**Benchtop tilting turntable for welding (welding positioner)**

**Who and why**
- Small fabrication shops weld pipes, flanges and small vessels on the bench.
- The welder needs the joint to turn steadily under the torch, at the best angle, with both hands free.

**Work it must take**
- 200 kg with the table level.
- 130 kg with the table upright, centre of gravity 25 mm off the table, or 100 mm off in a chuck.
- Round work of 450 mm must clear the bench with the table upright.
- M10 bolts on any circle from 120 to 250 mm, and a chuck with three M10 screws on a 147 mm circle.
- A clear 20 mm passage through the centre for purge gas.

**Motion**
- Rotation: endless, both ways, 1 to 16 rpm stepless, 30 N m lasting, including long welds at the lowest speed.
- Tilt: 0 (level) to 120 degrees, set by hand once per job. It must hold at any angle, without tools.

**Welding and control**
- 300 A of return current from the turning work. None may pass through bearings or mains earth.
- Hands-free run control, a settable weld time, a start signal to the welder and an emergency stop.
- 100 to 240 V, 50/60 Hz, through a standard IEC C13 lead.

**Size and place**
- At most 550 mm deep, 400 mm wide and 400 mm high with the table level, cables aside.
- At most 50 kg, for a two-person lift.
- Work up to 50 kg, 25 mm off the upright table, must be safe with the machine standing loose. Heavier tilted work may need bolting down: M12 bolts, welding table with a 50 mm grid.
- Spatter, grinding dust and grease are normal.

**Making**
- 600 a year, in lots.
- We are a steel fabricator with a machine shop. Our lathes are too small to swing the table, and we make no tooling that serves one part only.

# The design

**What the loads ask**

The table face will sit 95 mm from the tilt axis. With the table upright, 130 kg at 25 mm gives 130 × 9.81 × 0.12 = 153 N m about that axis. In a chuck it is 130 × 9.81 × 0.195 = 249 N m, and the head's own weight brings it to about 253 N m. That sizes the tilt lock. Level, the bearings carry 200 × 9.81 = 1.96 kN.

**Decisions**

1. **Motor behind the table, not under it.** A gearmotor in line with the spindle would block the gas passage. It is also about 234 mm long, and the spindle ends only 163 mm above the bench. A worm reducer turns the drive square and leaves the spindle open. Pointing sideways, the motor would make the machine at least 160 + 322 = 482 mm wide, so it points to the rear.

2. **Tilt axis 250 mm up.** Work of 450 mm needs 225 mm, which leaves 25 mm. The face is then 345 mm high when level.

3. **Two gear stages.** A 3,000 rpm, 24 V, 150 W brushed motor needs about 180:1 for 16 rpm. The 60:1 worm alone would give 0.48 × 60 × 0.44 = 13 N m, which is too little. A 3:1 spur gearhead ahead of it gives 16.7 rpm.
   - Lasting: 0.48 × 180 × 0.96 × 0.44 − 2 = 34 N m at 1 rpm.
   - Starting: 0.75 × 180 × 0.96 × 0.36 − 2 = 44.7 N m.
   - The 4.87 degree lead angle locks the table at rest. An encoder on the motor keeps low speeds steady.

4. **A 63 mm reducer, for its hollow shaft.** Its 35 mm bore takes a C45 spindle with a 22 mm passage. A low key leaves 2.8 mm of wall; a 25 mm hollow shaft would leave 1.5 mm before any keyway. The reducer's two 6010 bearings, 64 mm apart, also carry the table. The chuck load puts 1,275 × (213 + 32) / 64 = 4.9 kN on the front one, against a static rating near 16 kN. A separate table bearing isn't needed.

5. **A friction lock for the tilt.** Pins or teeth would hold only at steps. A lever clamps a 6 mm steel sector, 92 mm from the axis, between two brake linings.
   - 150 N, 45 mm out on the lever, should give 8.4 kN with a greased thread and 5.1 kN with a dry one.
   - Two faces at friction 0.4 hold 2 × 0.4 × 5,100 × 0.092 = 375 N m dry, and 618 N m greased.
   - With a dry thread, bare steel at 0.15 would hold 141 N m, and one lined face alone 188 N m. Both fail.
   - The clamp nut's tongue passes through the sector's slot into a boss on the side plate, so both linings react on the frame. The slot's ends are the 0 and 120 degree stops.

6. **The lock's torque path.** Four M8 screws on a 44 mm circle join sector to cheek: 4 × 16 kN × 0.15 × 22 mm = 211 N m by friction. An 8 mm dowel takes the rest. Four M6 screws hold the cheek to the reducer, 66 mm from its middle: 4 × 9 kN × 0.15 × 66 mm = 356 N m, backed by two dowels.

7. **Side plates that lean with the table.** At 120 degrees the table leans 30 degrees past upright. The plates' front edges lean the same 30 degrees, 62 mm from the axis. The table's underside is at 83 mm, which leaves 21 mm there, and 16 mm where it passes the edge's upper corner just beyond upright. Upright edges at that distance would be hit.

8. **Pivots that forgive a welded frame.** Each trunnion runs in an insert bearing in a pressed flange. The journal can slide 3 mm before its set screws are tightened.

9. **Welding current leaves above the bearings.** A return clamp on the work would wind up its cable. The steel table therefore sits on a brass collector, insulated from the spindle by a laminate cap and four bushes. A copper-graphite brush, about 54 × 20 mm along its curved face, carries 300 A at 28 A/cm². Its holder stands on a laminate plate. A 50 mm² lead runs to an insulated busbar, where the welder's lead has its own stud. Between holder and table, 22 mm stay free for nuts.

10. **Table 320 mm across, 12 mm thick.** Three 11 mm slots take bolt circles from 104 to 282 mm and cross the chuck's 147 mm circle. Shallow rings help to centre the work.

11. **Control between the side plates.** The box holds an enclosed 24 V, 300 W supply and one board. Controls are on its sloping rear panel, and a foot switch runs the table. The stop button feeds the coils of the motor and weld relays, so both drop together. As it drops, the motor relay's changeover contact is to put a 1 ohm, 10 W wirewound resistor across the motor, to brake off-centre work. This braking circuit isn't in the model yet and must be added to the board. The head's control cable carries 24 V, 5 V and signals, never mains. It is clipped to cheek and lid, with a free loop between for the tilt. The return lead has its own slack and clip.
   - The motor gives 0.48 N m at 8 A, or 0.06 N m per ampere, and so makes 0.06 × 314 = 19 V at 3,000 rpm. Through the resistor and about 0.6 ohm of winding, 19 / 1.6 = 12 A brake it, within its 12.5 A peak.
   - Work that pulls with 30 N m puts at most 30 / 180 = 0.17 N m on the motor. That is held by 2.8 A, with 8 W in the resistor, at 4 rpm of the table. Near 1 rpm the worm passes less than half the power, so the work can't drive it.

12. **Feet and anchors.** The front feet are 88 mm ahead of the axis, 7 mm behind the upright face. Two M12 bolts, 150 mm apart, go down through the rear cross tube.

**How it is made**

- Foot and cross tubes: S235, 38 × 38 × 4 mm, sawn and drilled.
- Side plates: S355, 4 mm, laser-cut with two folds. Box and lid: DC01, 3 mm, laser-cut and folded. Inside fold radii equal the sheet thickness.
- Cheeks: S235 flat bar, sawn, faced to 13 mm and drilled.
- Trunnions, spacers, spindle: C45, turned. The spindle's fits are ground.
- Collector: brass, turned. Brush holder: brass, milled.
- Table: laser-cut blank, milled all over because no lathe here takes it, then nickel plated.
- Insulators: laminate, turned or routed. Linings: woven brake lining bonded with phenolic resin, routed.
- Bought: reducer, gearmotor, encoder, pivot bearings, lever, brush, supply, switches and foot switch.

The near side plate and each cheek also have spare holes.

**How it goes together**

1. Weld the frame in a jig, powder coat it and fit the feet.
2. Fit and wire the control box, then close it.
3. Clamp sector, linings and nut to the boss, in plain view.
4. Build the head: motor flange, spindle with collector, cheeks, gearmotor, brush set and reference switch.
5. Lower the head between the plates. The 58 mm trunnion flanges enter through the plates' 60 mm holes.
6. Fit the bearings from outside and tighten their set screws.
7. Connect the return lead, fit the table and plug in the head and pedal.

For service, the table comes off with four screws. The brush holder then comes off with its plate, on two more, to change the brush. The head cable unplugs at the panel.

**Check against the brief**

| Target | Verdict |
|---|---|
| 200 kg level; 130 kg upright or in chuck | Calculated; to be tested. The near pivot sees about 3.1 kN in the chuck case, and its pressed flange's limit must be confirmed |
| Tilt 0 to 120 degrees, held anywhere | Missed. The range is met, but holding isn't safe until the tilt has its worm gear; the friction lock alone is to be tested: 375 N m dry against 253 |
| 1 to 16 rpm, 30 N m | 16.7 rpm and 34 N m calculated; worm efficiency and motor heating to be tested |
| 450 mm work upright | Met, 25 mm clear |
| Gas passage 20 mm | Met, 22 mm |
| Bolt circles and chuck | Met, 104 to 282 mm |
| 300 A, isolated | Insulation path complete while clean; heating to be tested |
| Run control, weld time, welder start, stop | Provided, except the stop's braking: it is calculated, but its resistor must be added, then tested with off-centre work |
| Mains 100 to 240 V, C13 lead | Met by supply and inlet |
| 550 × 400 × 400 mm | Met without the tilt's worm gear: 482 × 347 × 345 mm. Whether gear and handwheel fit in the 53 mm of width left must be checked |
| 50 kg | Estimated 42 kg without the tilt's worm gear; to be weighed with it |
| 50 kg upright, standing loose | 16 N m about the front feet; an estimated 44 N m tips it. To be tested |
| M12 bolts on a 50 mm grid | Met, 150 mm apart; the rear panel's plugs above them must come out first |
| Spatter, grinding dust and grease | Not shown. Steel dust can enter the box's open vents, and can bridge the bared laminate, 3 mm in the spindle's bore and 2 mm under the collector. Guards for all three must be worked out before release, with the 20 mm passage kept |

**Weak spots**

The model still lacks the tilt's worm gear with its handwheel, the stop's braking resistor and the guards against dust.

- Friction alone holds the tilt. Heavy work must be slung before the lever is eased, and grease must stay off the linings. One greasy lining or a lightly pulled lever could drop 130 kg on someone, so before release a self-locking worm gear with a handwheel must be added to turn and hold the tilt. Its teeth and mounting have to be worked out for 253 N m, and its place so that the lever and the whole tilt stay free.
- With only 100 N on the lever and a dry thread, the lock holds about 250 N m, just under the chuck case.
- The full 130 kg upright puts 41 N m about the front feet, too close to the 44 N m that tips it, so the machine must be bolted down.
- Off-centre work can drive the worm while it runs; the motor bridge must then brake it. The stop button cuts the motor off from that bridge, so the motor relay must put the braking resistor across the motor as it drops. The work may still turn a little before the worm locks.
- Past upright, large work reaches the bench.

design.py (build123d, millimetres) builds the pieces and their assembly, and ends with product, the parts list, where each made piece names the folder of its shop programs. Its other words: bodies: what moves as one, the first standing still; joins: how the copies of a body hold; joints: a tree, each at 0 in the pose drawn; after: joints that move first; holds_by: the pair that keeps a setting, or hand, or load; stops: copies that meet at the end of a range; couples: gears, screws, belts and cables; springs: their two ends; cables: drawn only; order: each copy with the way it comes from, and how far; show: about six seconds of the product at work; beside: lies by the product; carries: the load of its use; yearly: how many are made in a year; spec: the ratings, loads, sizes and flows of such a product; drives: what moves each axis; tools: tool points with their payload; unit: two parts of one bought reducer or screw. Part 1 of 3:

FILE: design.py
"""Benchtop tilting welding positioner, 200 kg, 1 to 16 rpm.

A worm reducer carries the faceplate and swings between two side plates. A lever clamps the tilt.
x runs across the frame toward the lever, y to the rear, z up.
"""
from functools import cache
from math import atan2, cos, degrees, hypot, pi, radians, sin, sqrt, tan

from build123d import *


# Axes
PIVOT_Z = 250
TILT, TILT_RANGE = 46.5, 120  # 0 is level
FACE_HEIGHT = 95  # tilt axis to the face of the table
GEAR_DROP = 18  # tilt axis to the middle of the worm wheel

# Frame
TUBE, TUBE_WALL, TUBE_R = 38, 4, 5
TUBE_LENGTH, TUBE_FRONT, MITRE, TRACK = 408, -107, 30, 265
FOOT_D, FOOT_H, FOOT_PITCH = 25, 10, 370
TUBE_TOP = FOOT_H + TUBE
CROSS_FRONT, CROSS_LENGTH = 240, TRACK - TUBE
ANCHOR_PITCH, ANCHOR_HOLE, ANCHOR_ACCESS = 150, 13.5, 25  # two M12 bolts with washers, set from above, for a welding table's 50 mm grid
PLATE_T, PLATE_X, PLATE_LIP, LEAN = 4, 138, 20, 30
PLATE_FRONT, PLATE_REAR = 62, 124  # tilt axis to the outside of the folded edges
PLATE_TOP, PLATE_NOSE, PLATE_KNEE = 57, -26, 25
PLATE_FOOT = TUBE_TOP - PIVOT_Z
TOE_RISE, TOE_ANGLE = 2 * PLATE_T * tan(radians(LEAN)), 60  # the front fold is cut back to stand on the tube
BEAD_LEG, BEAD_LENGTH, BEAD_FIRST, BEAD_PITCH = 3.5, 36, 74, 78  # stitch welds
CORNER_REACH, HEEL_LEG, HEEL_REACH = 11, 5, 6.5  # the welds run on round both folds; the rear one fills the gap under its fold
SPARE_D, SPARE_HOLES = 8, [(113, -38), (9, -99)]

# Pivots: pressed flange units PF 205 with insert bearings SB 205
UNIT_D, UNIT_W, UNIT_T, UNIT_PCD, UNIT_CLOCK, UNIT_HOLE = 95, 18, 2, 76, 105, 60
JOURNAL_D, INSERT_D, INSERT_W, INSERT_RING, INSERT_LENGTH = 25, 52, 15, 34, 27
INSERT_X = PLATE_X + UNIT_T
WELD_NUT, WELD_NUT_PILOT = (8, 14, 6.5), (10.5, 0.9)  # DIN 929
SET_SCREW_Z, SET_SCREW_ANGLES = 14, (160, 280)
TRUNNION_D, TRUNNION_T, TRUNNION_LENGTH, TRUNNION_PCD = 58, 8, 49, 44  # the heads of its screws pass 4 mm from the inner flange's cup
SHOULDER_D, SHOULDER_PLAY = 30, 3  # the journal slides in the insert by the welded frame's error in width
PILOT_D, PILOT_PLAY, PILOT_LENGTH = 25, 0.04, 4
SPACER_T, SPACER_PILOT, SPACER_BORE = 10, 9, 16
JOURNAL_FIT, JOURNAL_FILLET, STUB_FIT, SPACER_FLOOR = JOURNAL_D - 0.03, 1, PILOT_D - PILOT_PLAY, SPACER_T - PILOT_LENGTH - 0.5

# Tilt lock
LOCK_R, LOCK_ANGLE = 92, -6
SECTOR_T, SECTOR_HUB, SECTOR_RIM, SLOT_W = 6, 32, 15, 14
TONGUE_AHEAD, TONGUE_ARC, TONGUE_IN, TONGUE_PLAY = 3.5, 11.5, 7, 1.2
NUT_W, NUT_LENGTH, NUT_SHIFT, NUT_T, LINING_T = 30, 50, -3.5, 5, 2
TONGUE_H = 2 * LINING_T + SECTOR_T + TONGUE_IN
SLOT_START, SLOT_ARC = LOCK_ANGLE + TONGUE_AHEAD, -(TILT_RANGE + TONGUE_ARC)
BOSS_BORE, BOSS_POCKET, POCKET_PLAY = 10.5, TONGUE_IN + 2, 0.3  # the pocket leaves room for the linings' wear
KEEPER_D, KEEPER_LENGTH, KEEPER_HEAD, KEEPER_THREAD = 5, 20, (9, 4), (4, 8)  # shoulder screw that keeps the nut on the boss
KEEPER_WELL, NUT_FLOAT = 10, 1  # however far the lever is undone, the nut stays 2 mm from the cheek
SECTOR_DOWEL, SECTOR_DOWEL_AT, CHEEK_DOWEL, CHEEK_DOWELS = (8, 35), (-TRUNNION_PCD / 2, 0), (6, 16), [(30, 42.5), (-30, -42.5)]
DOWEL_GRIP, DOWEL_PLAY, DOWEL_DEPTH = 0.03, 0.1, 9
SPACER_SCREW_AT = (TRUNNION_PCD / 2, 0)
THRUST_BEARING, THRUST_HOLE = (10.1, 24, PLATE_T), 24.5  # AXK 1024 between two washers AS 1024, sunk in the plate
WASHER_T, STUD_LENGTH, LEVER_LENGTH, LEVER_ANGLE = 1.6, 50, 61, 20

# Bought worm reducer, 63 mm centres, 60:1: its gear, bearings and seals
MODULE, TEETH, CENTRES, BACKLASH, PRESSURE, LEAD_ANGLE = 1.75, 60, 63, 0.1, 20, 4.87
LEAD = pi * MODULE / cos(radians(LEAD_ANGLE))
WHEEL_D = TEETH * LEAD / pi
WORM_D = 2 * CENTRES - WHEEL_D
WHEEL_W, WHEEL_OUTSIDE, WHEEL_SEAT = 16, WHEEL_D + 3 * MODULE, 88
THREAD_HALF, NECK_D, COLLAR_D, COLLAR_W = 20, 16, 31, 5
WORM_SEAT, WORM_END = 46, 83  # middle of the worm to its bearing shoulders and to its input end
INPUT_D, INPUT_DEPTH, INPUT_KEY, INPUT_KEY_TOP, INPUT_KEYWAY = 12, 27, 4, 7.8, 18  # DIN 6885
WORM_BEARING, MAIN_BEARING = (25, 52, 15), (50, 80, 16)  # 6205 and 6010
WORM_SEAL, MAIN_SEAL = (25, 52, 6), (50, 72, 8)  # DIN 3760
MAIN_SEAT, HUB_END, HUB_SHOULDER = 24, 56, 56  # middle of the wheel to its bearings and to the hollow shaft's ends

# Reducer housing, about the middle of the wheel; the worm lies along y
CASE_NEAR, CASE_FAR, CASE_HALF, CASE_TOP = 72, -98, 72, 50
RAIL_H, RAIL_SET, RAIL_FROM, RAIL_TO, RAIL_GROOVE = 16, 3, -61, 34, (87, 5, 4)
BARREL_R, WALL, BACK_X, BACK_HALF, WORM_BOSS_R, EAR_R, EAR_PITCH = 61, 4, -95, 50, 29.5, 6, 47
FIN_T, FIN_PITCH, FIN_X, FIN_Y, FIN_CORNER, LEDGE_Z = 1.6, 10, 67, 65, 14, 30
PAD_POCKETS, POCKET_H, POCKET_DEPTH = [(63, 10), (39.5, 5), (-67.5, 6), (-91, 8)], 10, 8
PAD_HOLES, PAD_HOLE_D, PAD_HOLE_DEPTH, MOUNT_PITCH = (50, -79), 8.5, 12, (100, 85)
PLUG_X, PLUG_D, PLUG_BORE, RATING_PAD, BOSS_WEB = -16, 21, 13, (14, 23, 32), 16
ROOM_TOP, ROOM_HALF, ROOM_BACK, SEAT_BOSS_D, FACE_PCD = 31, 44, -90, 90, 115
DRAFT, CAST_FILLET = 1.5, 1.5
CLIP_GROOVE, CLIP_T, CAP_W = (55, 2.15), 2, 7  # DIN 472

# Spindle and faceplate
SPINDLE_D, SPINDLE_PLAY, SPINDLE_BORE, SPINDLE_END = 35, 0.03, 22, -69  # hollow for shielding gas
SPINDLE_HEAD, SPINDLE_TOP = 72, HUB_END + 12
SPINDLE_THREAD, SPINDLE_STEP, RELIEF = (30, 1.5), -51, (27.6, 4)  # takes a lock nut KM 6
KEY_W, KEY_H, KEY_LENGTH, KEY_SEAT = 10, 6, 50, 3.7  # low key DIN 6885-3 for a 35 mm shaft; it leaves 2.8 mm of wall round the bore
KEYWAY_TOP = SPINDLE_D / 2 + 3.3  # the reducer's own keyway, DIN 6885-1
TABLE_D, TABLE_T, TABLE_BORE, TABLE_PILOT, TABLE_PCD, TABLE_EDGE = 320, 12, 38, 2, 52, 0.8
TABLE_SLOT, SLOT_FROM, SLOT_TO = 11, 52, 141  # for M10 bolts; takes a chuck on a 147 mm circle
RINGS, RING_DEPTH = (100, 150, 200, 250, 300), 0.5
TABLE_Z = FACE_HEIGHT + GEAR_DROP - TABLE_T

# The brass collector carries the faceplate; a laminate cap and four bushes insulate it from the spindle
COLLECTOR_D, COLLECTOR_Z, COLLECTOR_PCD, COLLECTOR_WELL, COLLECTOR_SEAT = 82, HUB_END - 1, 58, 18, 79
LINER_D, LINER_TOP = SPINDLE_HEAD + 4, SPINDLE_TOP + 3
SLEEVE_D, SLEEVE_LENGTH, SLEEVE_COLLAR = 11, 10, (17.5, 2)

# Cheeks
CHEEK_HALF = CASE_HALF - 1  # the sawn ends stay clear of the motor flange
CHEEK_T, CHEEK_SPARE = 13, (-57, 25.5)
CHEEK_CLIP, CHEEK_CLIP_DIP = (-28, -33), 40  # the clip points the cable down into its loop, at every tilt
SECTOR_X = CASE_NEAR + CHEEK_T + SPACER_T
TRUNNION_X = CHEEK_T - CASE_FAR
BOSS_X = SECTOR_X + SECTOR_T + LINING_T
BOSS_LENGTH = PLATE_X - PLATE_T - BOSS_X

# Gearmotor; lengths run along the worm from the middle of the wheel
FLANGE_D, FLANGE_T, FLANGE_SPIGOT, FLANGE_PILOT, GEARHEAD_PCD = 116, 16, 2.5, 36, 96
GEARHEAD_OFFSET, GEARHEAD_RATIO, GEARHEAD_D, GEARHEAD_FLANGE = 18, 3, 80, (108, 8)
MOTOR_AT = (GEARHEAD_OFFSET * cos(pi / 4), GEARHEAD_OFFSET * sin(pi / 4))
GEARHEAD_Z, MOTOR_Z, BELL_Z, CUP_Z, MOTOR_END = CASE_HALF + FLANGE_T, 134, 245, 271, 322
MOTOR_D, BRUSH_CAP_D, BRUSH_CAP_Z, BELL_SPIGOT, BELL_SPIGOT_H = 76, 14, 258, 72, 8
MOTOR_BORE = 64  # the steel can returns the magnets' flux
CUP_WALL, CUP_FLOOR, CUP_SCREW_Z, CUP_SCREW_ANGLES = 2, 3, 4, (90, 210, 330)
CUP_OUTLETS = [(135, 30, 8), (105, 30, 4)]  # angle, height and cable of each grommet
GROMMET_WALL, ENCODER_PITCH, TIE_Z, TIE_W, TIE_T = 1.5, 46, 170, 4.8, 1.3
MOTOR_PLUG, MOTOR_SOCKET_AT, ENCODER_PLUG, ENCODER_SOCKET_AT = (11, 7), (40, 25), (11, 4), (270, 19.5)  # width and thickness; angle and radius
SHROUD_H, SHROUD_WALL, LATCH_PLUG_H = 10, 1.2, 12

# Welding return, 300 A: 28 A/cm2 on the brush, and 22 mm free for the work's bolts between the holder and the faceplate
BRUSH, BRUSH_PLAY = (50, 32, 20), 0.2
HOLDER_W, HOLDER_H, HOLDER_FROM, HOLDER_FLOOR, HOLDER_TO = 58, 23, 44, 93, 113
HOLDER_SCREWS = [(-20, 103), (20, 103)]
INSULATOR_T, INSULATOR_W, INSULATOR_EARS, INSULATOR_R = 6, 102, (30, 52), COLLECTOR_D / 2 + 2
INSULATOR_TO = HOLDER_TO - 1  # the lugs lie on the holder alone
SPRING_D, SPRING_WIRE, SPRING_FREE = 12, 1.2, 40
SPRING_SEAT_D, SPRING_SEAT = 12.5, 3  # one in the holder's floor and one in the brush's back
BRUSH_BACK, BRUSH_MIDDLE, SPRING_END = COLLECTOR_D / 2 + BRUSH[1], BRUSH[2] / 2, HOLDER_FLOOR + SPRING_SEAT
SPRING_LENGTH = SPRING_END - BRUSH_BACK + SPRING_SEAT
RETURN_D, LUG_T, LUG_REACH = 13, 3, 42  # lead of 50 mm2
BUSBAR, BUSBAR_AT, BUSBAR_PITCH, BUSBAR_LINK = (100, 30, 6), (45, 20), 82, (62, 24, 4)  # its base, the two screws that hold it, and its copper link
POST_H, POST_PITCH, POST_LENGTH = 20, 38, 20  # one stud for the machine's lead and one for the welder's
RETURN_CLIP_Y, RETURN_CLIP_REACH, RETURN_CLIP_T, RETURN_CLIP_W = 76, 16, 2, 12
BRAID_D, BRAID_LUG_T, BRAID_REACH, NOTCH_Y, NOTCH_W, NOTCH_H = 6.5, 2, 32, 83, 8, 15  # two braids of 25 mm2

# Reference switch
TAB_T = 2
RING_D, RING_H, RING_WEB, RING_RECESS, RING_BORE, MARK_D = 68, 17, 3, 60, SPINDLE_THREAD[0] + 0.2, 9
SENSOR_Z, SENSOR_GAP, SENSOR_LENGTH, SENSOR_HOLE = -66, 1, 45, 8.5
SENSOR_PLUG, SENSOR_PLUG_GRIP, SENSOR_LEAD = (10, 32), 6, 4  # M8 plug: across and long, how far its nut runs onto the switch, and its lead
BRACKET_FROM, BRACKET_Y, BRACKET_W, BRACKET_DROP = 31, 56, 100, 26

# Control box, about the front edge of its floor
BOX_FRONT, BOX_Z, BOX_W = 96, 25, CROSS_LENGTH
SHEET_T, BOX_H, BOX_KNEE, BOX_SLOPE, BOX_LIP = 3, 122, 88, 60, 16
BOX_DEPTH, BOX_STEP, BOX_FOLD = CROSS_FRONT - BOX_FRONT, TUBE_TOP - BOX_Z + 0.5, 2 * SHEET_T
LID_SCREW_X, LID_SCREW_TOP, LID_SCREW_PANEL, PANEL_LENGTH = 102.5, 30, 95, 115
VENTS, VENT_AT = (60, 4, 10, 5), (45, 75)  # slot length, width, pitch and count
LID_CLIP, LID_EARTH = (-94, 70), (-5, 68)
BOX_EARTHS = [(47, y) for y in (85, 65, 105)]  # a stud for each wire: from the inlet, to the supply, to the lid
EARTH_LUG_T, TOOTHED_T = 0.8, 0.5
SUPPLY, SUPPLY_AT, SUPPLY_PITCH = (170, 41, 102), (-11, 28), 117
BOARD, BOARD_AT, BOARD_HOLES, STANDOFF_H = (130, 84, 1.6), (-31, 94), (120, 74), 10
POWER_PEGS = (12.34, 3.18)  # Molex Mega-Fit header: its two pegs apart, and off its middle
BOARD_PLUGS = {"supply": (53, -19), "stop": (55, -4), "motor": (-37, -22.5), "feedback": (-57, 13), "pedal": (-44, 35), "welder": (-26, 35),
               "timer": (-11, 35), "speed": (3, 35), "display": (18, 35), "direction": (32, 35), "start": (44, 35)}

# Rear panel: places as seen from behind, down from its top edge
STOP_AT, DISPLAY_AT, SPEED_AT, TIMER_AT = (-62, -30), (-4, -30), (46, -30), (78, -30)
INLET_AT, START_AT, DIRECTION_AT, WELDER_AT, PEDAL_AT, HEAD_AT = (-60, -78), (-12, -78), (6, -78), (27, -78), (52, -78), (80, -78)
INLET_CUT, INLET_PITCH, DISPLAY_CUT, DISPLAY_PITCH = (47, 27), 60, (44, 22), 54
STOP_D, POT_D, START_D, DIRECTION_D, SOCKET_D, HEAD_SOCKET_D, BUSH_H = 22, 10, 7, 6, 16, 20, 8
POT_SHAFT, KNOB_Z, KNOB_SCREW_Z, KNOB_SCREW_ANGLE = 6, 9, 6, 105

# Foot switch
PEDAL_PLACE, PEDAL_LENGTH, PEDAL_HEEL, PEDAL_TOE = (-229, -76), 128, 57, 82
PEDAL_CROWN, PEDAL_SKIRT, PEDAL_HINGE = (27, 56, 68), (6, 20), (20, 14)
PEDAL_BORDER, PEDAL_FIELD, PEDAL_STEP, PEDAL_EAR = 3, 42, 0.6, 9  # the studded field at the heel lies a step under the border

# Metric threads, ISO 273 clearance holes and the depths of the blind threads in this machine
PITCH = {2.5: 0.45, 3: 0.5, 4: 0.7, 5: 0.8, 6: 1, 8: 1.25, 10: 1.5}
CLEAR = {2.5: 2.9, 3: 3.4, 4: 4.5, 5: 5.5, 6: 6.6, 8: 9, 10: 11}
TAP_DEPTH = {4: 9.5, 5: 10.5, 6: 12.5, 8: 14.5, 10: 14}
COUNTERBORE = (11, 6.5)  # for M6 cap screws
M5_WASHER, M8_WASHER, M10_WASHER = (5.3, 10, 1), (8.4, 16, 1.6), (10.5, 20, 2)  # ISO 7089
M10_SPRING_WASHER = (10.2, 18.1, 1.8)  # DIN 128
DRILL_POINT = 140

UP = (Align.CENTER, Align.CENTER, Align.MIN)
DOWN = (Align.CENTER, Align.CENTER, Align.MAX)
CUT = Mode.SUBTRACT


def polar(radius, angle):
    return radius * cos(radians(angle)), radius * sin(radians(angle))


def circle_of(pcd, count, start=0):
    return [polar(pcd / 2, start + 360 * k / count) for k in range(count)]


def corners_of(width, height):
    return [(i * width / 2, j * height / 2) for i, j in ((1, 1), (-1, 1), (-1, -1), (1, -1))]


def tap_drill(d):
    return round(d - PITCH[d] + 0.01, 1)


def drill_depth(d):
    return TAP_DEPTH[d] + 2 * PITCH[d]


def point_of(d):
    return d / 2 / tan(radians(DRILL_POINT / 2))


def outline(points, plane=Plane.XY):
    """A flat face with straight sides."""
    return Face(Wire.make_polygon([plane.from_local_coords(p) for p in points]))


def section(*points):
    """Half the section of a round piece, as (diameter, height)."""
    return outline([(d / 2, z) for d, z in points], Plane.XZ)


def drilled(d, depth):
    """Cuts a blind hole with its drill point at each current location."""
    Cylinder(d / 2, depth, align=DOWN, mode=CUT)
    with Locations(Pos(0, 0, -depth)):
        Cone(0, d / 2, point_of(d), align=DOWN, mode=CUT)


def tapped(d):
    """Cuts a blind thread at each current location."""
    Cylinder(d / 2, TAP_DEPTH[d], align=DOWN, mode=CUT)
    drilled(tap_drill(d), drill_depth(d))


def facing(origin, normal):
    return Plane(origin, z_dir=normal).location


def fold(start, out, up, length, t, leg=0, angle=90):
    """A bend of inside radius t and its leg. It leaves the sheet's underside at start, heading out, turns toward up and runs along out x up."""
    plane = Plane(start, x_dir=out, z_dir=Vector(out).cross(Vector(up)))
    with BuildPart() as bend:
        with BuildSketch(plane):
            with BuildLine():
                outer, inner = CenterArc((0, 2 * t), 2 * t, -90, angle), CenterArc((0, 2 * t), t, -90, angle)
                Line(outer @ 0, inner @ 0)
                reach = (outer % 1) * leg
                Polyline(outer @ 1, *([outer @ 1 + reach, inner @ 1 + reach] if leg else []), inner @ 1)
            make_face()
        extrude(amount=length, dir=plane.z_dir)
    return bend.part


# ---------------------------------------------------------------- frame

def tube_section():
    with BuildSketch(Plane.XZ) as box:
        RectangleRounded(TUBE, TUBE, TUBE_R)
        RectangleRounded(TUBE - 2 * TUBE_WALL, TUBE - 2 * TUBE_WALL, TUBE_R - TUBE_WALL, mode=CUT)
    return box.sketch


@cache
def make_foot_tube():
    sole, top = TUBE_LENGTH / 2, TUBE_LENGTH / 2 - TUBE * tan(radians(MITRE))
    with BuildPart() as tube:
        extrude(tube_section(), sole, both=True)
        extrude(outline([(-sole, -TUBE / 2), (sole, -TUBE / 2), (top, TUBE / 2), (-top, TUBE / 2)], Plane.YZ), TUBE, both=True, mode=Mode.INTERSECT)
        with Locations([(0, way * FOOT_PITCH / 2, -TUBE / 2) for way in (-1, 1)]):
            Cylinder(4 / 2, TUBE_WALL, align=UP, mode=CUT)  # M4
    return tube.part


@cache
def make_cross_tube():
    with BuildPart() as tube:
        extrude(tube_section(), CROSS_LENGTH / 2, both=True)
        with Locations([(0, way * ANCHOR_PITCH / 2, TUBE / 2) for way in (-1, 1)]):
            CounterBoreHole(ANCHOR_HOLE / 2, ANCHOR_ACCESS / 2, 2 * TUBE_WALL)
    return tube.part


PLATE_OUT, PLATE_UP = Vector(*polar(1, LEAN)), Vector(*polar(1, 90 + LEAN))


def on_fold(offset, height):
    """Where the leaning line at that distance from the tilt axis reaches that height."""
    return Vector((offset - height * PLATE_OUT.Y) / PLATE_OUT.X, height)


FRONT_FOLD = on_fold(2 * PLATE_T - PLATE_FRONT, PLATE_FOOT), PLATE_OUT * (2 * PLATE_T - PLATE_FRONT) + PLATE_UP * PLATE_KNEE
REAR_FOLD = on_fold(PLATE_REAR - 2 * PLATE_T, PLATE_FOOT), on_fold(PLATE_REAR - 2 * PLATE_T, PLATE_TOP)


def plate_web(near):
    with BuildSketch() as web:
        Polygon(FRONT_FOLD[0], *REAR_FOLD, (PLATE_NOSE, PLATE_TOP), FRONT_FOLD[1], align=None)
        Circle(UNIT_HOLE / 2, mode=CUT)
        with Locations(circle_of(UNIT_PCD, 3, UNIT_CLOCK)):
            Circle(WELD_NUT_PILOT[0] / 2, mode=CUT)
        if near:
            with Locations(SPARE_HOLES):
                Circle(SPARE_D / 2, mode=CUT)
            with Locations(polar(LOCK_R, LOCK_ANGLE)):
                Circle(THRUST_HOLE / 2, mode=CUT)
    return web.sketch


def toe_relief():
    """What the laser takes off the foot of the front fold, so that the leaning edge stands level."""
    axis, inside, outside = FRONT_FOLD[0] - Vector(0, 0, 2 * PLATE_T), PLATE_T / 2, 3 * PLATE_T

    def rib(angle, height):
        ray = Vector(0, 0, cos(radians(angle))) - PLATE_OUT * sin(radians(angle))
        return outline([axis + ray * r + PLATE_UP * h for r, h in ((inside, -2), (outside, -2), (outside, height), (inside, height))])

    with BuildPart() as relief:
        loft([rib(TOE_ANGLE * k / 4, TOE_RISE * k / 4) for k in range(5)])
        loft([rib(TOE_ANGLE, TOE_RISE), rib(120, TOE_RISE), rib(175, TOE_RISE)], ruled=True)
        tip = axis - Vector(0, 0, PLATE_LIP)
        extrude(outline([axis - PLATE_OUT * inside, axis - PLATE_OUT * outside, tip - PLATE_OUT * outside, tip - PLATE_OUT * inside]), TOE_RISE, PLATE_UP)
    return relief.part


def side_plate(near):
    leg, inward = PLATE_LIP - 2 * PLATE_T, (0, 0, -1)
    with BuildPart() as plate:
        add(fold(FRONT_FOLD[1], -PLATE_OUT, inward, (FRONT_FOLD[1] - FRONT_FOLD[0]).length, PLATE_T, leg))
        add(toe_relief(), mode=CUT)
        add(fold(REAR_FOLD[0], PLATE_OUT, inward, (REAR_FOLD[1] - REAR_FOLD[0]).length, PLATE_T, leg))
        extrude(plate_web(near), PLATE_T, inward)
        if not near:
            mirror(about=Plane.YZ, mode=Mode.REPLACE)
    return plate.part


@cache
def make_near_side_plate():
    return side_plate(True)


@cache
def make_far_side_plate():
    return side_plate(False)


@cache
def make_weld_bead():
    """A stitch along x, in the corner between the planes y = 0 and z = 0."""
    with BuildPart() as bead:
        with BuildSketch():
            SlotOverall(BEAD_LENGTH, 2 * BEAD_LEG)
            split(bisect_by=Plane.XZ, keep=Keep.BOTTOM)
        revolve(axis=Axis.X, revolution_arc=90)
    return bead.part


@cache
def make_toe_bead():
    """The weld in front of the leaning fold, about the edge that this stands on."""
    top, front = PLATE_UP * BEAD_LEG * 1.2, (-1.6 * BEAD_LEG, 0)
    with BuildPart() as bead:
        with BuildSketch(Plane.YZ):
            with BuildLine():
                Polyline(front, (0, 0), top)
                RadiusArc(front, top, 2 * BEAD_LEG)
            make_face()
        extrude(amount=PLATE_LIP / 2 - PLATE_T, both=True)
    return bead.part


def corner_bead(near, rear):
    """The weld round the foot of a fold, about the point where the fold's axis meets the tube; it runs on to the nearest stitch."""
    bend, sense = 2 * PLATE_T, 1 if rear else -1
    leg, reach, lip = (HEEL_LEG, HEEL_REACH, PLATE_LIP - bend) if rear else (BEAD_LEG, -CORNER_REACH, 0)
    side = bend + BEAD_LEG - leg
    start = BEAD_FIRST + 2 * BEAD_PITCH * rear + sense * BEAD_LENGTH / 2 - (REAR_FOLD if rear else FRONT_FOLD)[0].X
    with BuildPart() as bead:
        with BuildLine():
            FilletPolyline((side, start), (side, reach), (-lip, reach), radius=side - 0.5)
        with BuildSketch(Plane.XZ.offset(-start)):
            with Locations((side, 0)):
                Circle(leg)
        sweep()
        split(bisect_by=Plane.XY)
        with BuildSketch(Plane.XY.rotated((LEAN, 0, 0)).offset(0 if rear else -bend)):
            with Locations((bend - PLATE_LIP, sense * (bend - PLATE_LIP))):
                RectangleRounded(2 * PLATE_LIP, 2 * PLATE_LIP, bend)
        extrude(amount=PLATE_LIP, mode=CUT)
        if not near:
            mirror(about=Plane.YZ, mode=Mode.REPLACE)
    return bead.part


@cache
def make_near_corner_bead():
    return corner_bead(True, False)


@cache
def make_far_corner_bead():
    return corner_bead(False, False)


@cache
def make_near_heel_bead():
    return corner_bead(True, True)


@cache
def make_far_heel_bead():
    return corner_bead(False, True)


@cache
def make_rubber_foot():
    with BuildPart() as foot:
        revolve(section((CLEAR[4], 0), (FOOT_D, 0), (FOOT_D - 2, 1 - FOOT_H), (FOOT_D - 4, -FOOT_H), (12, -FOOT_H), (12, -5), (CLEAR[4], -5)), Axis.Z)
    return foot.part


# ---------------------------------------------------------------- control box

SLOPE_DOWN, SLOPE_OUT = Vector(0, *polar(1, -BOX_SLOPE)), Vector(0, *polar(1, 90 - BOX_SLOPE))
KNEE_SHIFT = tan(radians(BOX_SLOPE / 2))
SIDE_KNEE = Vector(BOX_W / 2, BOX_KNEE - BOX_FOLD * KNEE_SHIFT, BOX_H - BOX_FOLD)
SIDE_SLOPE = (SIDE_KNEE.Z - BOX_STEP) / sin(radians(BOX_SLOPE))
LIP_GAP, FRONT_GAP = 4, 0.2
PANEL = Plane((0, BOX_KNEE + SHEET_T * KNEE_SHIFT, BOX_H + SHEET_T), x_dir=(-1, 0, 0), z_dir=SLOPE_OUT)
LID_TOP = Plane.XY.offset(BOX_H + SHEET_T)
LID_SCREWS = [plane.location * Pos(way * LID_SCREW_X, y) for plane, y in ((LID_TOP, LID_SCREW_TOP), (PANEL, -LID_SCREW_PANEL)) for way in (-1, 1)]
STANDOFFS = [(BOARD_AT[0] + x, BOARD_AT[1] + y) for x, y in corners_of(*BOARD_HOLES)]
SUPPLY_SCREWS = [(SUPPLY_AT[0] + way * SUPPLY_PITCH / 2, SUPPLY_AT[1]) for way in (-1, 1)]
PANEL_SCREWS = [(x + way * pitch / 2, y) for (x, y), pitch in ((INLET_AT, INLET_PITCH), (DISPLAY_AT, DISPLAY_PITCH)) for way in (-1, 1)]
BUSBAR_SCREWS, POSTS = ([(BUSBAR_AT[0] + way * pitch / 2, BUSBAR_AT[1]) for way in (-1, 1)] for pitch in (BUSBAR_PITCH, POST_PITCH))
RETURN_CLIP_AT = (POSTS[0][0] + RETURN_CLIP_REACH, RETURN_CLIP_Y)
STANDOFF_HOLE, STUD_HOLE, LID_HOLE, CLINCH_HOLE, CLIP_STANDOFF_HOLE = 4.2, 4, 4, 6.4, 7.1


def box_side():
    toe = SIDE_KNEE + SLOPE_DOWN * SIDE_SLOPE
    with BuildSketch() as side:
        Polygon((0, BOX_FOLD), (BOX_DEPTH, BOX_FOLD), (BOX_DEPTH, BOX_STEP), (toe.Y, toe.Z), (SIDE_KNEE.Y, SIDE_KNEE.Z), (0, SIDE_KNEE.Z), align=None)
        with Locations(VENT_AT), GridLocations(0, VENTS[2], 1, VENTS[3]):
            SlotOverall(*VENTS[:2], mode=CUT)
    return side.sketch


@cache
def make_control_box():
    edge, lip, inward = BOX_W / 2 - BOX_FOLD, BOX_LIP - BOX_FOLD, (-1, 0, 0)
    with BuildPart() as box:
        extrude(outline([(0, BOX_FOLD), (edge, BOX_FOLD), (edge, BOX_DEPTH), (0, BOX_DEPTH)]), SHEET_T, (0, 0, 1))
        add(fold((edge, BOX_FOLD, 0), (0, -1, 0), (0, 0, 1), edge, SHEET_T))
        with Locations((0, 0, BOX_FOLD)):
            Box(BOX_W / 2 - SHEET_T - FRONT_GAP, SHEET_T, BOX_H - BOX_FOLD, align=Align.MIN)
        add(fold((edge, BOX_DEPTH, 0), (1, 0, 0), (0, 0, 1), BOX_DEPTH - BOX_FOLD, SHEET_T))
        extrude(Plane.YZ.offset(BOX_W / 2) * box_side(), SHEET_T, inward)
        add(fold(SIDE_KNEE - Vector(0, LIP_GAP), (0, 0, 1), inward, SIDE_KNEE.Y - 2 * LIP_GAP, SHEET_T, lip))
        add(fold(SIDE_KNEE + SLOPE_DOWN * (SIDE_SLOPE - LIP_GAP), SLOPE_OUT, inward, SIDE_SLOPE - 2 * LIP_GAP, SHEET_T, lip))
        mirror(about=Plane.YZ)
        with Locations(LID_SCREWS):
            Cylinder(3 / 2, 3 * SHEET_T, align=DOWN, mode=CUT)  # M3
        for places, d in ((STANDOFFS, STANDOFF_HOLE), (SUPPLY_SCREWS, CLEAR[3]), (BOX_EARTHS, STUD_HOLE)):
            with Locations(places):
                Cylinder(d / 2, SHEET_T, align=UP, mode=CUT)
    return box.part


def panel_cutouts():
    with BuildSketch() as cuts:
        for place, d in ((STOP_AT, STOP_D), (SPEED_AT, POT_D), (TIMER_AT, POT_D), (START_AT, START_D), (DIRECTION_AT, DIRECTION_D),
                         (WELDER_AT, SOCKET_D), (PEDAL_AT, SOCKET_D), (HEAD_AT, HEAD_SOCKET_D)):
            with Locations(place):
                Circle((d + 0.4) / 2)
        for place, (w, h) in ((INLET_AT, INLET_CUT), (DISPLAY_AT, DISPLAY_CUT)):
            with Locations(place):
                RectangleRounded(w + 0.6, h + 0.6, 1)
        with Locations([(way * LID_SCREW_X, -LID_SCREW_PANEL) for way in (-1, 1)]):
            Circle(LID_HOLE / 2)
    return cuts.sketch


def lid_cutouts():
    with BuildSketch() as cuts:
        with Locations([(way * LID_SCREW_X, LID_SCREW_TOP) for way in (-1, 1)]):
            Circle(LID_HOLE / 2)
        with Locations(LID_EARTH):
            Circle(STUD_HOLE / 2)
        with Locations(BUSBAR_SCREWS):
            Circle(CLINCH_HOLE / 2)
        with Locations(RETURN_CLIP_AT):
            Circle(CLIP_STANDOFF_HOLE / 2)
    return cuts.sketch


LID_FLAT, PANEL_FLAT = BOX_KNEE - SHEET_T * KNEE_SHIFT, PANEL_LENGTH - BOX_FOLD * KNEE_SHIFT


@cache
def make_control_lid():
    with BuildPart() as lid:
        with Locations((0, 0, BOX_H)):
            Box(BOX_W, LID_FLAT, SHEET_T, align=(Align.CENTER, Align.MIN, Align.MIN))
        add(fold((BOX_W / 2, LID_FLAT, BOX_H + SHEET_T), (0, 1, 0), (0, 0, -1), BOX_W, SHEET_T, PANEL_FLAT, BOX_SLOPE))
        extrude(PANEL * panel_cutouts(), -SHEET_T, mode=CUT)
        extrude(LID_TOP * lid_cutouts(), -SHEET_T, mode=CUT)
        with Locations(PANEL), Locations(PANEL_SCREWS):
            Cylinder(3 / 2, SHEET_T, align=DOWN, mode=CUT)  # M3
        with Locations(LID_TOP), Locations(LID_CLIP):
            Cylinder(3 / 2, SHEET_T, align=DOWN, mode=CUT)  # M3
    return lid.part


@cache
def make_control_board():
    with BuildPart() as board:
        with BuildSketch():
            RectangleRounded(*BOARD[:2], 2)
            with Locations(corners_of(*BOARD_HOLES)):
                Circle(3.2 / 2, mode=CUT)
            with Locations(BOARD_PLUGS["supply"], BOARD_PLUGS["motor"]), Locations([(side * POWER_PEGS[0] / 2, -POWER_PEGS[1]) for side in (-1, 1)]):
                Circle(3 / 2, mode=CUT)
        extrude(amount=BOARD[2])
    return board.part


# ---------------------------------------------------------------- pivots and tilt lock

TRUNNION_HOLES = circle_of(TRUNNION_PCD, 4, 45)
SHOULDER_Z = INSERT_X - INSERT_W / 2 - SHOULDER_PLAY - TRUNNION_X


@cache
def make_cheek():
    with BuildPart() as cheek:
        Box(2 * CHEEK_HALF, 2 * CASE_TOP, CHEEK_T, align=UP)
        with Locations((0, GEAR_DROP)):
            Hole(PILOT_D / 2)
            with Locations(TRUNNION_HOLES):
                Hole(8 / 2)  # M8
            with Locations(SECTOR_DOWEL_AT):
                Hole((SECTOR_DOWEL[0] - DOWEL_GRIP) / 2)
            with Locations(SPACER_SCREW_AT):
                Hole(6 / 2)  # M6
        with Locations([facing((x, y, 0), (0, 0, -1)) for x, y in CHEEK_DOWELS]):
            drilled(CHEEK_DOWEL[0] + DOWEL_PLAY, DOWEL_DEPTH)
        chamfer(cheek.faces().sort_by(Axis.Z)[-1].outer_wire().edges(), 0.5)
        chamfer([e for e in cheek.edges().group_by(Axis.Z)[-1].filter_by(GeomType.CIRCLE) if e.radius > 10], 0.5)
        with Locations(Plane.XY.offset(CHEEK_T)):
            with Locations(corners_of(*MOUNT_PITCH)):
                CounterBoreHole(CLEAR[6] / 2, COUNTERBORE[0] / 2, COUNTERBORE[1])
            with Locations(CHEEK_SPARE):
                Hole(8 / 2)  # M8, spare
            with Locations(CHEEK_CLIP):
                Hole(3 / 2)  # M3
    return cheek.part


@cache
def make_trunnion():
    pilot, journal = STUB_FIT, JOURNAL_FIT
    with BuildPart() as trunnion:
        revolve(section((0, -PILOT_LENGTH), (pilot - 1, -PILOT_LENGTH), (pilot, 0.5 - PILOT_LENGTH), (pilot, 0), (TRUNNION_D - 1, 0), (TRUNNION_D, 0.5),
                        (TRUNNION_D, TRUNNION_T - 0.5), (TRUNNION_D - 1, TRUNNION_T), (SHOULDER_D, TRUNNION_T), (SHOULDER_D, SHOULDER_Z), (journal, SHOULDER_Z),
                        (journal, TRUNNION_LENGTH - 1), (journal - 2, TRUNNION_LENGTH), (0, TRUNNION_LENGTH)), Axis.Z)
        fillet(trunnion.edges().filter_by(GeomType.CIRCLE).filter_by_position(Axis.Z, SHOULDER_Z, SHOULDER_Z).sort_by(SortBy.RADIUS)[0], JOURNAL_FILLET)
        with Locations(TRUNNION_HOLES):
            Hole(CLEAR[8] / 2)
    return trunnion.part


@cache
def make_sector_spacer():
    pilot, floor = STUB_FIT, SPACER_FLOOR
    with BuildPart() as spacer:
        revolve(section((SPACER_BORE, -SPACER_PILOT), (pilot - 1, -SPACER_PILOT), (pilot, 0.5 - SPACER_PILOT), (pilot, 0), (TRUNNION_D - 1, 0), (TRUNNION_D, 0.5),
                        (TRUNNION_D, SPACER_T - 0.5), (TRUNNION_D - 1, SPACER_T), (PILOT_D + 1.6, SPACER_T), (PILOT_D, SPACER_T - 0.8), (PILOT_D, floor), (SPACER_BORE, floor)), Axis.Z)
        with Locations(TRUNNION_HOLES):
            Hole(CLEAR[8] / 2)
        with Locations(SECTOR_DOWEL_AT):
            Hole((SECTOR_DOWEL[0] + DOWEL_PLAY) / 2)
        with Locations((*SPACER_SCREW_AT, SPACER_T)):
            CounterBoreHole(CLEAR[6] / 2, COUNTERBORE[0] / 2, COUNTERBORE[1])
    return spacer.part


def arc_slot(start, arc, width):
    with BuildSketch() as slot:
        SlotArc(Edge.make_three_point_arc(*(polar(LOCK_R, start + arc * k / 2) for k in range(3))), width)
    return slot.sketch


def sector_outline():
    ends = SLOT_START, SLOT_START + SLOT_ARC
    flanks = [[Vector(polar(reach, end)) + Vector(polar(SECTOR_RIM, end + side)) for reach in (0, LOCK_R)] for end, side in zip(ends, (90, -90))]
    with BuildSketch() as sector:
        Polygon(*flanks[1], *(polar(LOCK_R, ends[1] - SLOT_ARC * k / 4) for k in range(5)), *flanks[0][::-1], align=None)
        Circle(SECTOR_HUB)
        add(arc_slot(SLOT_START, SLOT_ARC, 2 * SECTOR_RIM))
        fillet([v for v in sector.vertices() if abs(hypot(v.X, v.Y) - SECTOR_HUB) < 0.01 and abs(v.Y) > 0.01], 8)
        add(arc_slot(SLOT_START, SLOT_ARC, SLOT_W), mode=CUT)
        with Locations(TRUNNION_HOLES):
            Circle(CLEAR[8] / 2, mode=CUT)
    return sector.sketch


@cache
def make_lock_sector():
    with BuildPart() as sector:
        extrude(sector_outline(), SECTOR_T, (0, 0, 1))
        Hole(PILOT_D / 2)
        with Locations(SECTOR_DOWEL_AT):
            Hole((SECTOR_DOWEL[0] + DOWEL_PLAY) / 2)
    return sector.part


def nut_tongue(play=0):
    """It passes the sector's slot into the boss, which thus takes the friction of both linings; the slot's ends meet it as the stops."""
    more = degrees(TONGUE_PLAY / 2 / LOCK_R)
    return Pos(-LOCK_R, 0) * arc_slot(TONGUE_AHEAD + more, -TONGUE_ARC - 2 * more, SLOT_W - TONGUE_PLAY + play)


KEEPER_AT = Vector(polar(LOCK_R, TONGUE_AHEAD - TONGUE_ARC)) - Vector(LOCK_R, 0)
KEEPER_Z = TONGUE_H - TONGUE_IN + BOSS_POCKET - KEEPER_LENGTH  # underside of its head, from the nut's clamping face
KEEPER_WELL_DEPTH = NUT_T + KEEPER_Z + NUT_FLOAT


def nut_outline():
    with BuildSketch() as pad:
        with Locations((0, NUT_SHIFT)):
            RectangleRounded(NUT_W, NUT_LENGTH, 4)
    return pad.sketch


@cache
def make_clamp_nut():
    with BuildPart() as nut:
        extrude(nut_outline(), -NUT_T)
        extrude(nut_tongue(), TONGUE_H, (0, 0, 1))
        Hole(10 / 2)  # M10
        with Locations(Pos(KEEPER_AT) * facing((0, 0, -NUT_T), (0, 0, -1))):
            CounterBoreHole(CLEAR[KEEPER_D] / 2, KEEPER_WELL / 2, KEEPER_WELL_DEPTH)
    return nut.part


@cache
def make_keeper_screw():
    (head, height), (d, length) = KEEPER_HEAD, KEEPER_THREAD
    tip = -KEEPER_LENGTH - length
    with BuildPart() as screw:
        revolve(section((0, tip), (d - 1, tip), (d, tip + 0.5), (d, -KEEPER_LENGTH), (KEEPER_D, -KEEPER_LENGTH), (KEEPER_D, 0), (head, 0), (head, height - 0.5),
                        (head - 1, height), (0, height)), Axis.Z)
        add(key_socket(2.5, height, 2.5), mode=CUT)
    return screw.part


@cache
def make_clamp_lining():
    with BuildPart() as lining:
        extrude(nut_outline(), LINING_T)
        extrude(nut_tongue(POCKET_PLAY), LINING_T, (0, 0, 1), mode=CUT)
    return lining.part


@cache
def make_clamp_boss():
    with BuildPart() as boss:
        extrude(nut_outline(), BOSS_LENGTH)
        extrude(nut_tongue(POCKET_PLAY), BOSS_POCKET, (0, 0, 1), mode=CUT)
        Hole(BOSS_BORE / 2)
        with Locations(Pos(KEEPER_AT) * facing((0, 0, BOSS_POCKET), (0, 0, -1))):
            tapped(KEEPER_THREAD[0])
        chamfer(boss.faces().sort_by(Axis.Z)[0].inner_wires().edges(), 0.5)
    return boss.part


@cache
def make_bearing_flange():
    """One pressed half of the flange unit; its hollow seat lets the insert align itself."""
    seat, lip = INSERT_D / 2, UNIT_W / 2
    with BuildPart() as flange:
        Cylinder(UNIT_D / 2, UNIT_T, align=UP)
        Cylinder(seat + UNIT_T, lip, align=UP)
        rims = flange.edges().filter_by(GeomType.CIRCLE).group_by(Axis.Z)
        fillet([rims[1].sort_by(SortBy.RADIUS)[0], rims[2][0]], 1.8)
        Sphere(seat, rotation=(0, 0, 30), mode=CUT)
        with Locations(circle_of(UNIT_PCD, 3)):
            Hole(CLEAR[8] / 2)
    return flange.part


@cache
def make_insert_outer_ring():
    half = INSERT_W / 2
    with BuildPart() as ring:
        Sphere(INSERT_D / 2)
        revolve(section((INSERT_RING + 0.4, 1.5 - half), (44, 1.5 - half), (45, -half), (60, -half), (60, half), (45, half), (44, half - 1.5),
                        (INSERT_RING + 0.4, half - 1.5)), Axis.Z, mode=Mode.INTERSECT)
    return ring.part


def set_screw_places():
    return [facing((*polar(JOURNAL_FIT / 2 + 5, angle), SET_SCREW_Z), polar(1, angle)) for angle in SET_SCREW_ANGLES]


@cache
def make_insert_inner_ring():
    with BuildPart() as ring:
        with Locations((0, 0, -INSERT_W / 2)):
            Cylinder(INSERT_RING / 2, INSERT_LENGTH, align=UP)
        Hole(JOURNAL_D / 2)
        chamfer(ring.edges().filter_by(GeomType.CIRCLE), 0.6)
        with Locations(set_screw_places()):
            Cylinder(6 / 2, 7, align=DOWN, mode=CUT)  # M6
    return ring.part


LEVER_SEAT, LEVER_HUB = 6, 35


def stud_section():
    return section((0, -STUD_LENGTH), (8.5, -STUD_LENGTH), (10, 0.8 - STUD_LENGTH), (10, 0), (13.5, 0), (13.5, LEVER_SEAT + 8), (6, LEVER_SEAT + 8),
                   (6, LEVER_HUB - 4), (12, LEVER_HUB - 4), (12, LEVER_HUB), (10.5, LEVER_HUB + 1), (0, LEVER_HUB + 1))


@cache
def make_clamp_stud():
    with BuildPart() as stud:
        revolve(stud_section(), Axis.Z)
        with BuildSketch(Plane.XY.offset(LEVER_HUB + 1)):
            RegularPolygon(2, 6, major_radius=False)
        extrude(amount=-3, mode=CUT)
    return stud.part


@cache
def make_clamp_handle():
    stations = [(6.2, 27.5, 11, 12), (18, 30.5, 11, 10), (34, 34.5, 10.5, 9), (50, 40, 10, 8.5), (LEVER_LENGTH - 3, 43.5, 9.5, 8), (LEVER_LENGTH, 44.5, 7, 5)]
    with BuildPart() as handle:
        for reach, height, width, depth in stations:
            with BuildSketch(Plane((reach, 0, height), x_dir=(0, 1, 0), z_dir=(1, 0, 0))):
                Ellipse(width / 2, depth / 2)
        loft()
        revolve(section((0, LEVER_SEAT), (17, LEVER_SEAT), (17, LEVER_HUB - 1.5), (15, LEVER_HUB), (0, LEVER_HUB)), Axis.Z)
        revolve(stud_section(), Axis.Z, mode=CUT)
    return handle.part


# ---------------------------------------------------------------- worm reducer, bought as one unit

EARS = corners_of(EAR_PITCH, EAR_PITCH)
FACE_HOLES = circle_of(FACE_PCD, 4, 45)
CLIP_Y = WORM_SEAT + WORM_BEARING[2]
HOUSING_THREADS = {
    6: [*[facing((x, y, z), (x, 0, 0)) for x in (CASE_NEAR, CASE_FAR) for y, z in corners_of(*MOUNT_PITCH)],
        *[facing((x - CENTRES, y, z), (0, y, 0)) for y in (-CASE_HALF, CASE_HALF) for x, z in EARS]],
    8: [facing((x, y, z), (0, 0, z)) for z in (-CASE_TOP, CASE_TOP) for x, y in FACE_HOLES],
}


def draft(depth):
    return depth * tan(radians(DRAFT))


def worm_boss(y):
    grow = draft(CASE_HALF - y)
    with BuildSketch(Plane.XZ.offset(y)) as boss:
        with Locations((-CENTRES, 0)):
            Circle(WORM_BOSS_R + grow)
            with Locations(EARS):
                Circle(EAR_R + grow)
        fillet([v for v in boss.vertices() if 1 < abs(v.Y) and abs(hypot(v.X + CENTRES, v.Y) - WORM_BOSS_R - grow) < 0.01], 6 - grow)
    return boss.sketch


def housing_outside():
    """The die casting's outer shape, drawn along the worm from the plane y = 0."""
    rail_z = CASE_TOP - RAIL_H / 2
    with BuildPart() as case:
        with BuildSketch(Plane.XZ):
            with Locations([((CASE_NEAR + CASE_FAR) / 2, way * rail_z) for way in (-1, 1)]):
                Rectangle(CASE_NEAR - CASE_FAR, RAIL_H)
        extrude(amount=CASE_HALF)
        with BuildSketch():
            with BuildLine():
                RadiusArc((BARREL_R, 0), (0, -BARREL_R), BARREL_R)
                Polyline((0, -BARREL_R), (1 - CENTRES, -BARREL_R), (-1 - CENTRES, -BACK_HALF), (BACK_X, -BACK_HALF), (BACK_X - draft(BACK_HALF), 0), (BARREL_R, 0))
            make_face()
        extrude(amount=rail_z, both=True)
        with BuildPart():
            for k in range(-2, 3):
                z, root = k * FIN_PITCH, FIN_T / 2 + draft(FIN_Y) / 2
                extrude(outline([(0, z - root), (0, z + root), (-FIN_Y, z + FIN_T / 2), (-FIN_Y, z - FIN_T / 2)], Plane.YZ), CASE_NEAR, (1, 0, 0))
            extrude(outline([(RATING_PAD[0], 0), (FIN_X + draft(FIN_Y), 0), (FIN_X, FIN_CORNER - FIN_Y), (FIN_X - FIN_CORNER, -FIN_Y), (RATING_PAD[0] + 2, -FIN_Y)]),
                    CASE_TOP, both=True, mode=Mode.INTERSECT)
        for way in (-1, 1):
            with BuildSketch(Plane.XY.offset(way * LEDGE_Z)):
                Polygon((-CENTRES, 0), (-CENTRES, -FIN_Y), (FIN_X - FIN_CORNER, -FIN_Y), (FIN_X, FIN_CORNER - FIN_Y), (FIN_X + draft(FIN_Y), 0), align=None)
            extrude(amount=way * (rail_z - LEDGE_Z))
        fillet([edge for edge in case.edges() if abs(edge.position_at(0).Z - edge.position_at(1).Z) < 2 and edge.length > 10 and edge.is_interior], CAST_FILLET)
        loft([worm_boss(0), worm_boss(CASE_HALF)], ruled=True)
        with BuildSketch(Plane.XZ.offset(BACK_HALF)):
            with Locations((RATING_PAD[0], 0)):
                RectangleRounded(*RATING_PAD[1:], 2)
            with Locations((PLUG_X, 0)):
                Circle(PLUG_D / 2)
            with Locations((-CENTRES, 0)):
                RectangleRounded(BOSS_WEB, 2 * rail_z, 2)
        extrude(amount=FIN_Y + 0.5 - BACK_HALF, taper=DRAFT)
        with BuildSketch(Plane.XZ.offset(FIN_Y + 0.5)):
            with Locations((PLUG_X, 0)):
                Circle(PLUG_BORE / 2)
        extrude(amount=-5, taper=2 * DRAFT, mode=CUT)
        set_back = CASE_HALF - RAIL_SET
        with BuildSketch(Plane.XZ.offset(set_back)):
            with Locations([((RAIL_FROM + RAIL_TO) / 2, way * rail_z) for way in (-1, 1)]):
                Rectangle(RAIL_TO - RAIL_FROM, RAIL_H)
        extrude(amount=RAIL_SET, mode=CUT)
        with BuildSketch(Plane.XZ.offset(set_back)):
            with Locations([((RAIL_FROM + RAIL_TO) / 2, way * rail_z) for way in (-1, 1)]):
                SlotOverall(*RAIL_GROOVE[:2])
        extrude(amount=-RAIL_GROOVE[2], taper=2 * DRAFT, mode=CUT)
        with BuildSketch(Plane.XZ.offset(CASE_HALF)):
            for x, width in PAD_POCKETS:
                with Locations((x, rail_z), (x, -rail_z)):
                    RectangleRounded(width, POCKET_H, 1.5)
        extrude(amount=-POCKET_DEPTH, taper=2 * DRAFT, mode=CUT)
        mirror(about=Plane.XZ)
    return case.part


def housing_room():
    """The oil room, with the seats of the output bearings and seals."""
    seat = MAIN_SEAT + MAIN_BEARING[2]
    with BuildPart() as room:
        with BuildSketch() as plan:
            Circle(BARREL_R - WALL)
            with Locations((ROOM_BACK, 0)):
                Rectangle(-ROOM_BACK, 2 * ROOM_HALF, align=(Align.MIN, Align.CENTER))
            fillet([v for v in plan.vertices() if v.X < -1], 6)
        extrude(amount=ROOM_TOP)
        with Locations((0, 0, MAIN_SEAT)):
            Cylinder(SEAT_BOSS_D / 2, ROOM_TOP, align=UP, mode=CUT)
        revolve(section((0, 0), (MAIN_BEARING[1], 0), (MAIN_BEARING[1], seat), (MAIN_SEAL[1], seat), (MAIN_SEAL[1], CASE_TOP - 1), (MAIN_SEAL[1] + 2, CASE_TOP), (0, CASE_TOP)), Axis.Z)
        mirror(about=Plane.XY)
    return room.part

@cache
def make_reducer_housing():  # the cover over the wheel is drawn as one with it
    bore, groove = WORM_BEARING[1], CLIP_Y + CLIP_GROOVE[1]
    half = [(bore, CLIP_Y), (CLIP_GROOVE[0], CLIP_Y), (CLIP_GROOVE[0], groove), (bore, groove), (bore, CASE_HALF - 0.6), (bore + 1.2, CASE_HALF), (0, CASE_HALF)]
    with BuildPart() as housing:
        add(housing_outside())
        add(housing_room(), mode=CUT)
        revolve(Pos(-CENTRES, 0) * Rot(-90, 0, 0) * section(*half, *[(d, -z) for d, z in half[::-1]]), Axis((-CENTRES, 0, 0), (0, 1, 0)), mode=CUT)
        for d, places in HOUSING_THREADS.items():
            with Locations(places):
                tapped(d)
        with Locations([facing((CASE_NEAR, y, z), (1, 0, 0)) for y, z in CHEEK_DOWELS]):
            drilled(CHEEK_DOWEL[0], DOWEL_DEPTH)  # H7, ordered with the reducer
        with Locations([facing((x, y, side * MOUNT_PITCH[1] / 2), (0, y, 0)) for x in PAD_HOLES for y in (-CASE_HALF, CASE_HALF) for side in (-1, 1)]):
            drilled(PAD_HOLE_D, PAD_HOLE_DEPTH)
    return housing.part


WORM_TIP, WORM_ROOT, WHEEL_THROAT = WORM_D + 2 * MODULE, WORM_D - 2.5 * MODULE, WORM_D - 2 * MODULE
WORM_FRONT = -WORM_SEAT - WORM_BEARING[2]
THREAD_RAMP = 4


def worm_gap(d):
    """Width of the worm's groove at that diameter."""
    return LEAD / 2 + (d - WORM_D) * tan(radians(PRESSURE))


def worm_side(end):
    """The worm's outline from one end to the thread, as (diameter, distance from the middle)."""
    journal = WORM_BEARING[0]
    return [(journal - 2, end), (journal, end - 1), (journal, WORM_SEAT), (COLLAR_D, WORM_SEAT), (COLLAR_D, WORM_SEAT - COLLAR_W),
            (NECK_D, WORM_SEAT - COLLAR_W - (COLLAR_D - NECK_D) / 2), (NECK_D, THREAD_HALF + THREAD_RAMP), (WORM_TIP, THREAD_HALF)]


@cache
def make_worm():
    over = WORM_TIP + 1
    groove = section((WORM_ROOT, -worm_gap(WORM_ROOT) / 2), (over, -worm_gap(over) / 2), (over, worm_gap(over) / 2), (WORM_ROOT, worm_gap(WORM_ROOT) / 2))
    turn = Solid.sweep(groove, Edge.make_helix(LEAD, LEAD, WORM_D / 2), is_frenet=True)
    with BuildPart() as worm:
        revolve(section((0, WORM_FRONT), *[(d, -z) for d, z in worm_side(-WORM_FRONT)], *worm_side(WORM_END)[::-1], (0, WORM_END)).rotate(Axis.Z, 90), Axis.Z)
        for k in range(-5, 5):
            add(Pos(0, 0, k * LEAD) * turn, mode=CUT)
        with Locations((0, 0, WORM_END)):
            drilled(INPUT_D, INPUT_DEPTH)
            Box(INPUT_KEY_TOP, INPUT_KEY, INPUT_KEYWAY, align=(Align.MIN, Align.CENTER, Align.MAX), mode=CUT)
    return worm.part


def wheel_flank(z, reach, side):
    """The point of the wheel that the worm's flank touches at that height and that distance from the worm's axis."""
    radius = hypot(reach, z)
    along = side * (LEAD - worm_gap(2 * radius) + BACKLASH) / 2 + LEAD * atan2(z, reach) / (2 * pi)
    slope = -side * tan(radians(PRESSURE)) * reach / radius - LEAD * z / (2 * pi * radius ** 2)
    touch = (WORM_D / 2 - reach) / slope
    return Vector(CENTRES - reach, touch, z).rotate(Axis.Z, degrees(2 * (along - touch) / WHEEL_D))


def tooth_gap(z):
    """What the worm sweeps out of the wheel at that height."""
    root, mouth = sqrt((WORM_TIP / 2 + MODULE / 4) ** 2 - z ** 2), CENTRES - WHEEL_OUTSIDE / 2 - 0.1
    left, right = ([wheel_flank(z, reach, side) for reach in (root, (root + mouth) / 2, mouth)] for side in (1, -1))
    return Face(Wire([Edge.make_three_point_arc(*left), Edge.make_line(left[2], right[2]), Edge.make_three_point_arc(*right[::-1]), Edge.make_line(right[0], left[0])]))


@cache
def make_worm_wheel():
    """Bronze rim; its throat wraps the worm, so that the teeth bear along a line."""
    with BuildPart() as gap:
        loft([tooth_gap(k * (WHEEL_W + 0.4) / 4) for k in range(-2, 3)])
    with BuildPart() as wheel:
        Cylinder(WHEEL_OUTSIDE / 2, WHEEL_W)
        Torus(CENTRES, WHEEL_THROAT / 2, mode=CUT)
        Hole(WHEEL_SEAT / 2)
        with PolarLocations(0, TEETH, 180 / TEETH):
            add(gap.part, mode=CUT)
    return wheel.part


@cache
def make_wheel_hub():
    """The hollow output shaft, with the bronze rim cast on."""
    journal = MAIN_BEARING[0]
    half = [(WHEEL_SEAT, WHEEL_W / 2), (HUB_SHOULDER, WHEEL_W / 2), (HUB_SHOULDER, MAIN_SEAT), (journal, MAIN_SEAT), (journal, HUB_END - 1), (journal - 1, HUB_END),
            (SPINDLE_D + 2, HUB_END), (SPINDLE_D, HUB_END - 1)]
    with BuildPart() as hub:
        revolve(section(*half, *[(d, -z) for d, z in half[::-1]]), Axis.Z)
        Box(KEYWAY_TOP, KEY_W, 2 * HUB_END, align=(Align.MIN, Align.CENTER, Align.CENTER), mode=CUT)
    return hub.part


def bearing_ring(size, inner):
    """A ring of a deep-groove ball bearing; the outer one includes the balls and cage."""
    bore, outside, width = size
    split = bore + 0.32 * (outside - bore)
    with BuildPart() as ring:
        if inner:
            revolve(section((bore, 0.6), (bore + 1.2, 0), (split, 0), (split, width), (bore + 1.2, width), (bore, width - 0.6)), Axis.Z)
        else:
            race = outside - (split - bore)
            revolve(section((split + 0.2, 0.6), (race, 0.6), (race, 0), (outside - 1.2, 0), (outside, 0.6), (outside, width - 0.6), (outside - 1.2, width), (race, width),
                            (race, width - 0.6), (split + 0.2, width - 0.6)), Axis.Z)
    return ring.part


@cache
def make_bearing_inner(size):
    return bearing_ring(size, True)


@cache
def make_bearing_outer(size):
    return bearing_ring(size, False)


@cache
def make_shaft_seal(size):
    """Radial shaft seal; its open side, at z = 0, faces the oil."""
    shaft, outside, width = size
    with BuildPart() as seal:
        revolve(section((outside - 3, 0), (outside - 0.8, 0), (outside, 0.8), (outside, width), (shaft + 1.5, width), (shaft + 1.5, 4), (shaft - 0.3, 2),
                        (shaft + 1.5, 1), (shaft + 4.5, 1), (shaft + 4.5, width - 1.5), (outside - 3, width - 1.5)), Axis.Z)
    return seal.part


@cache
def make_worm_end_cap():
    d = WORM_BEARING[1]
    with BuildPart() as cap:
        revolve(section((0, 0), (d - 1, 0), (d, 0.5), (d, CAP_W - 1), (d - 1, CAP_W), (d - 4, CAP_W), (d - 4, 2), (0, 2)), Axis.Z)
    return cap.part


@cache
def make_circlip():
    with BuildPart() as clip:
        with BuildSketch():
            Circle(CLIP_GROOVE[0] / 2)
            with Locations((-0.8, 0)):
                Circle(WORM_BEARING[1] / 2 - 2.3, mode=CUT)
            with Locations((-CLIP_GROOVE[0] / 2, 0)):
                Rectangle(12, 10, mode=CUT)
        extrude(amount=CLIP_T)
    return clip.part


@cache
def make_washer(bore, outside, thickness):
    with BuildPart() as washer:
        Cylinder(outside / 2, thickness, align=UP)
        Hole(bore / 2)
    return washer.part


# ---------------------------------------------------------------- spindle and faceplate

TABLE_HOLES, COLLECTOR_HOLES = circle_of(TABLE_PCD, 4), circle_of(COLLECTOR_PCD, 4, 45)
SPINDLE_FIT, HEAD_FIT, LINER_FIT, PILOT_FIT = (d - SPINDLE_PLAY for d in (SPINDLE_D, SPINDLE_HEAD, LINER_D, TABLE_BORE))
KEY_PLANE = Plane((SPINDLE_D / 2 - KEY_SEAT, 0, 0), x_dir=(0, 0, 1), z_dir=(1, 0, 0))


def keyseat():
    with BuildSketch() as seat:
        SlotOverall(KEY_LENGTH, KEY_W)
    return seat.sketch
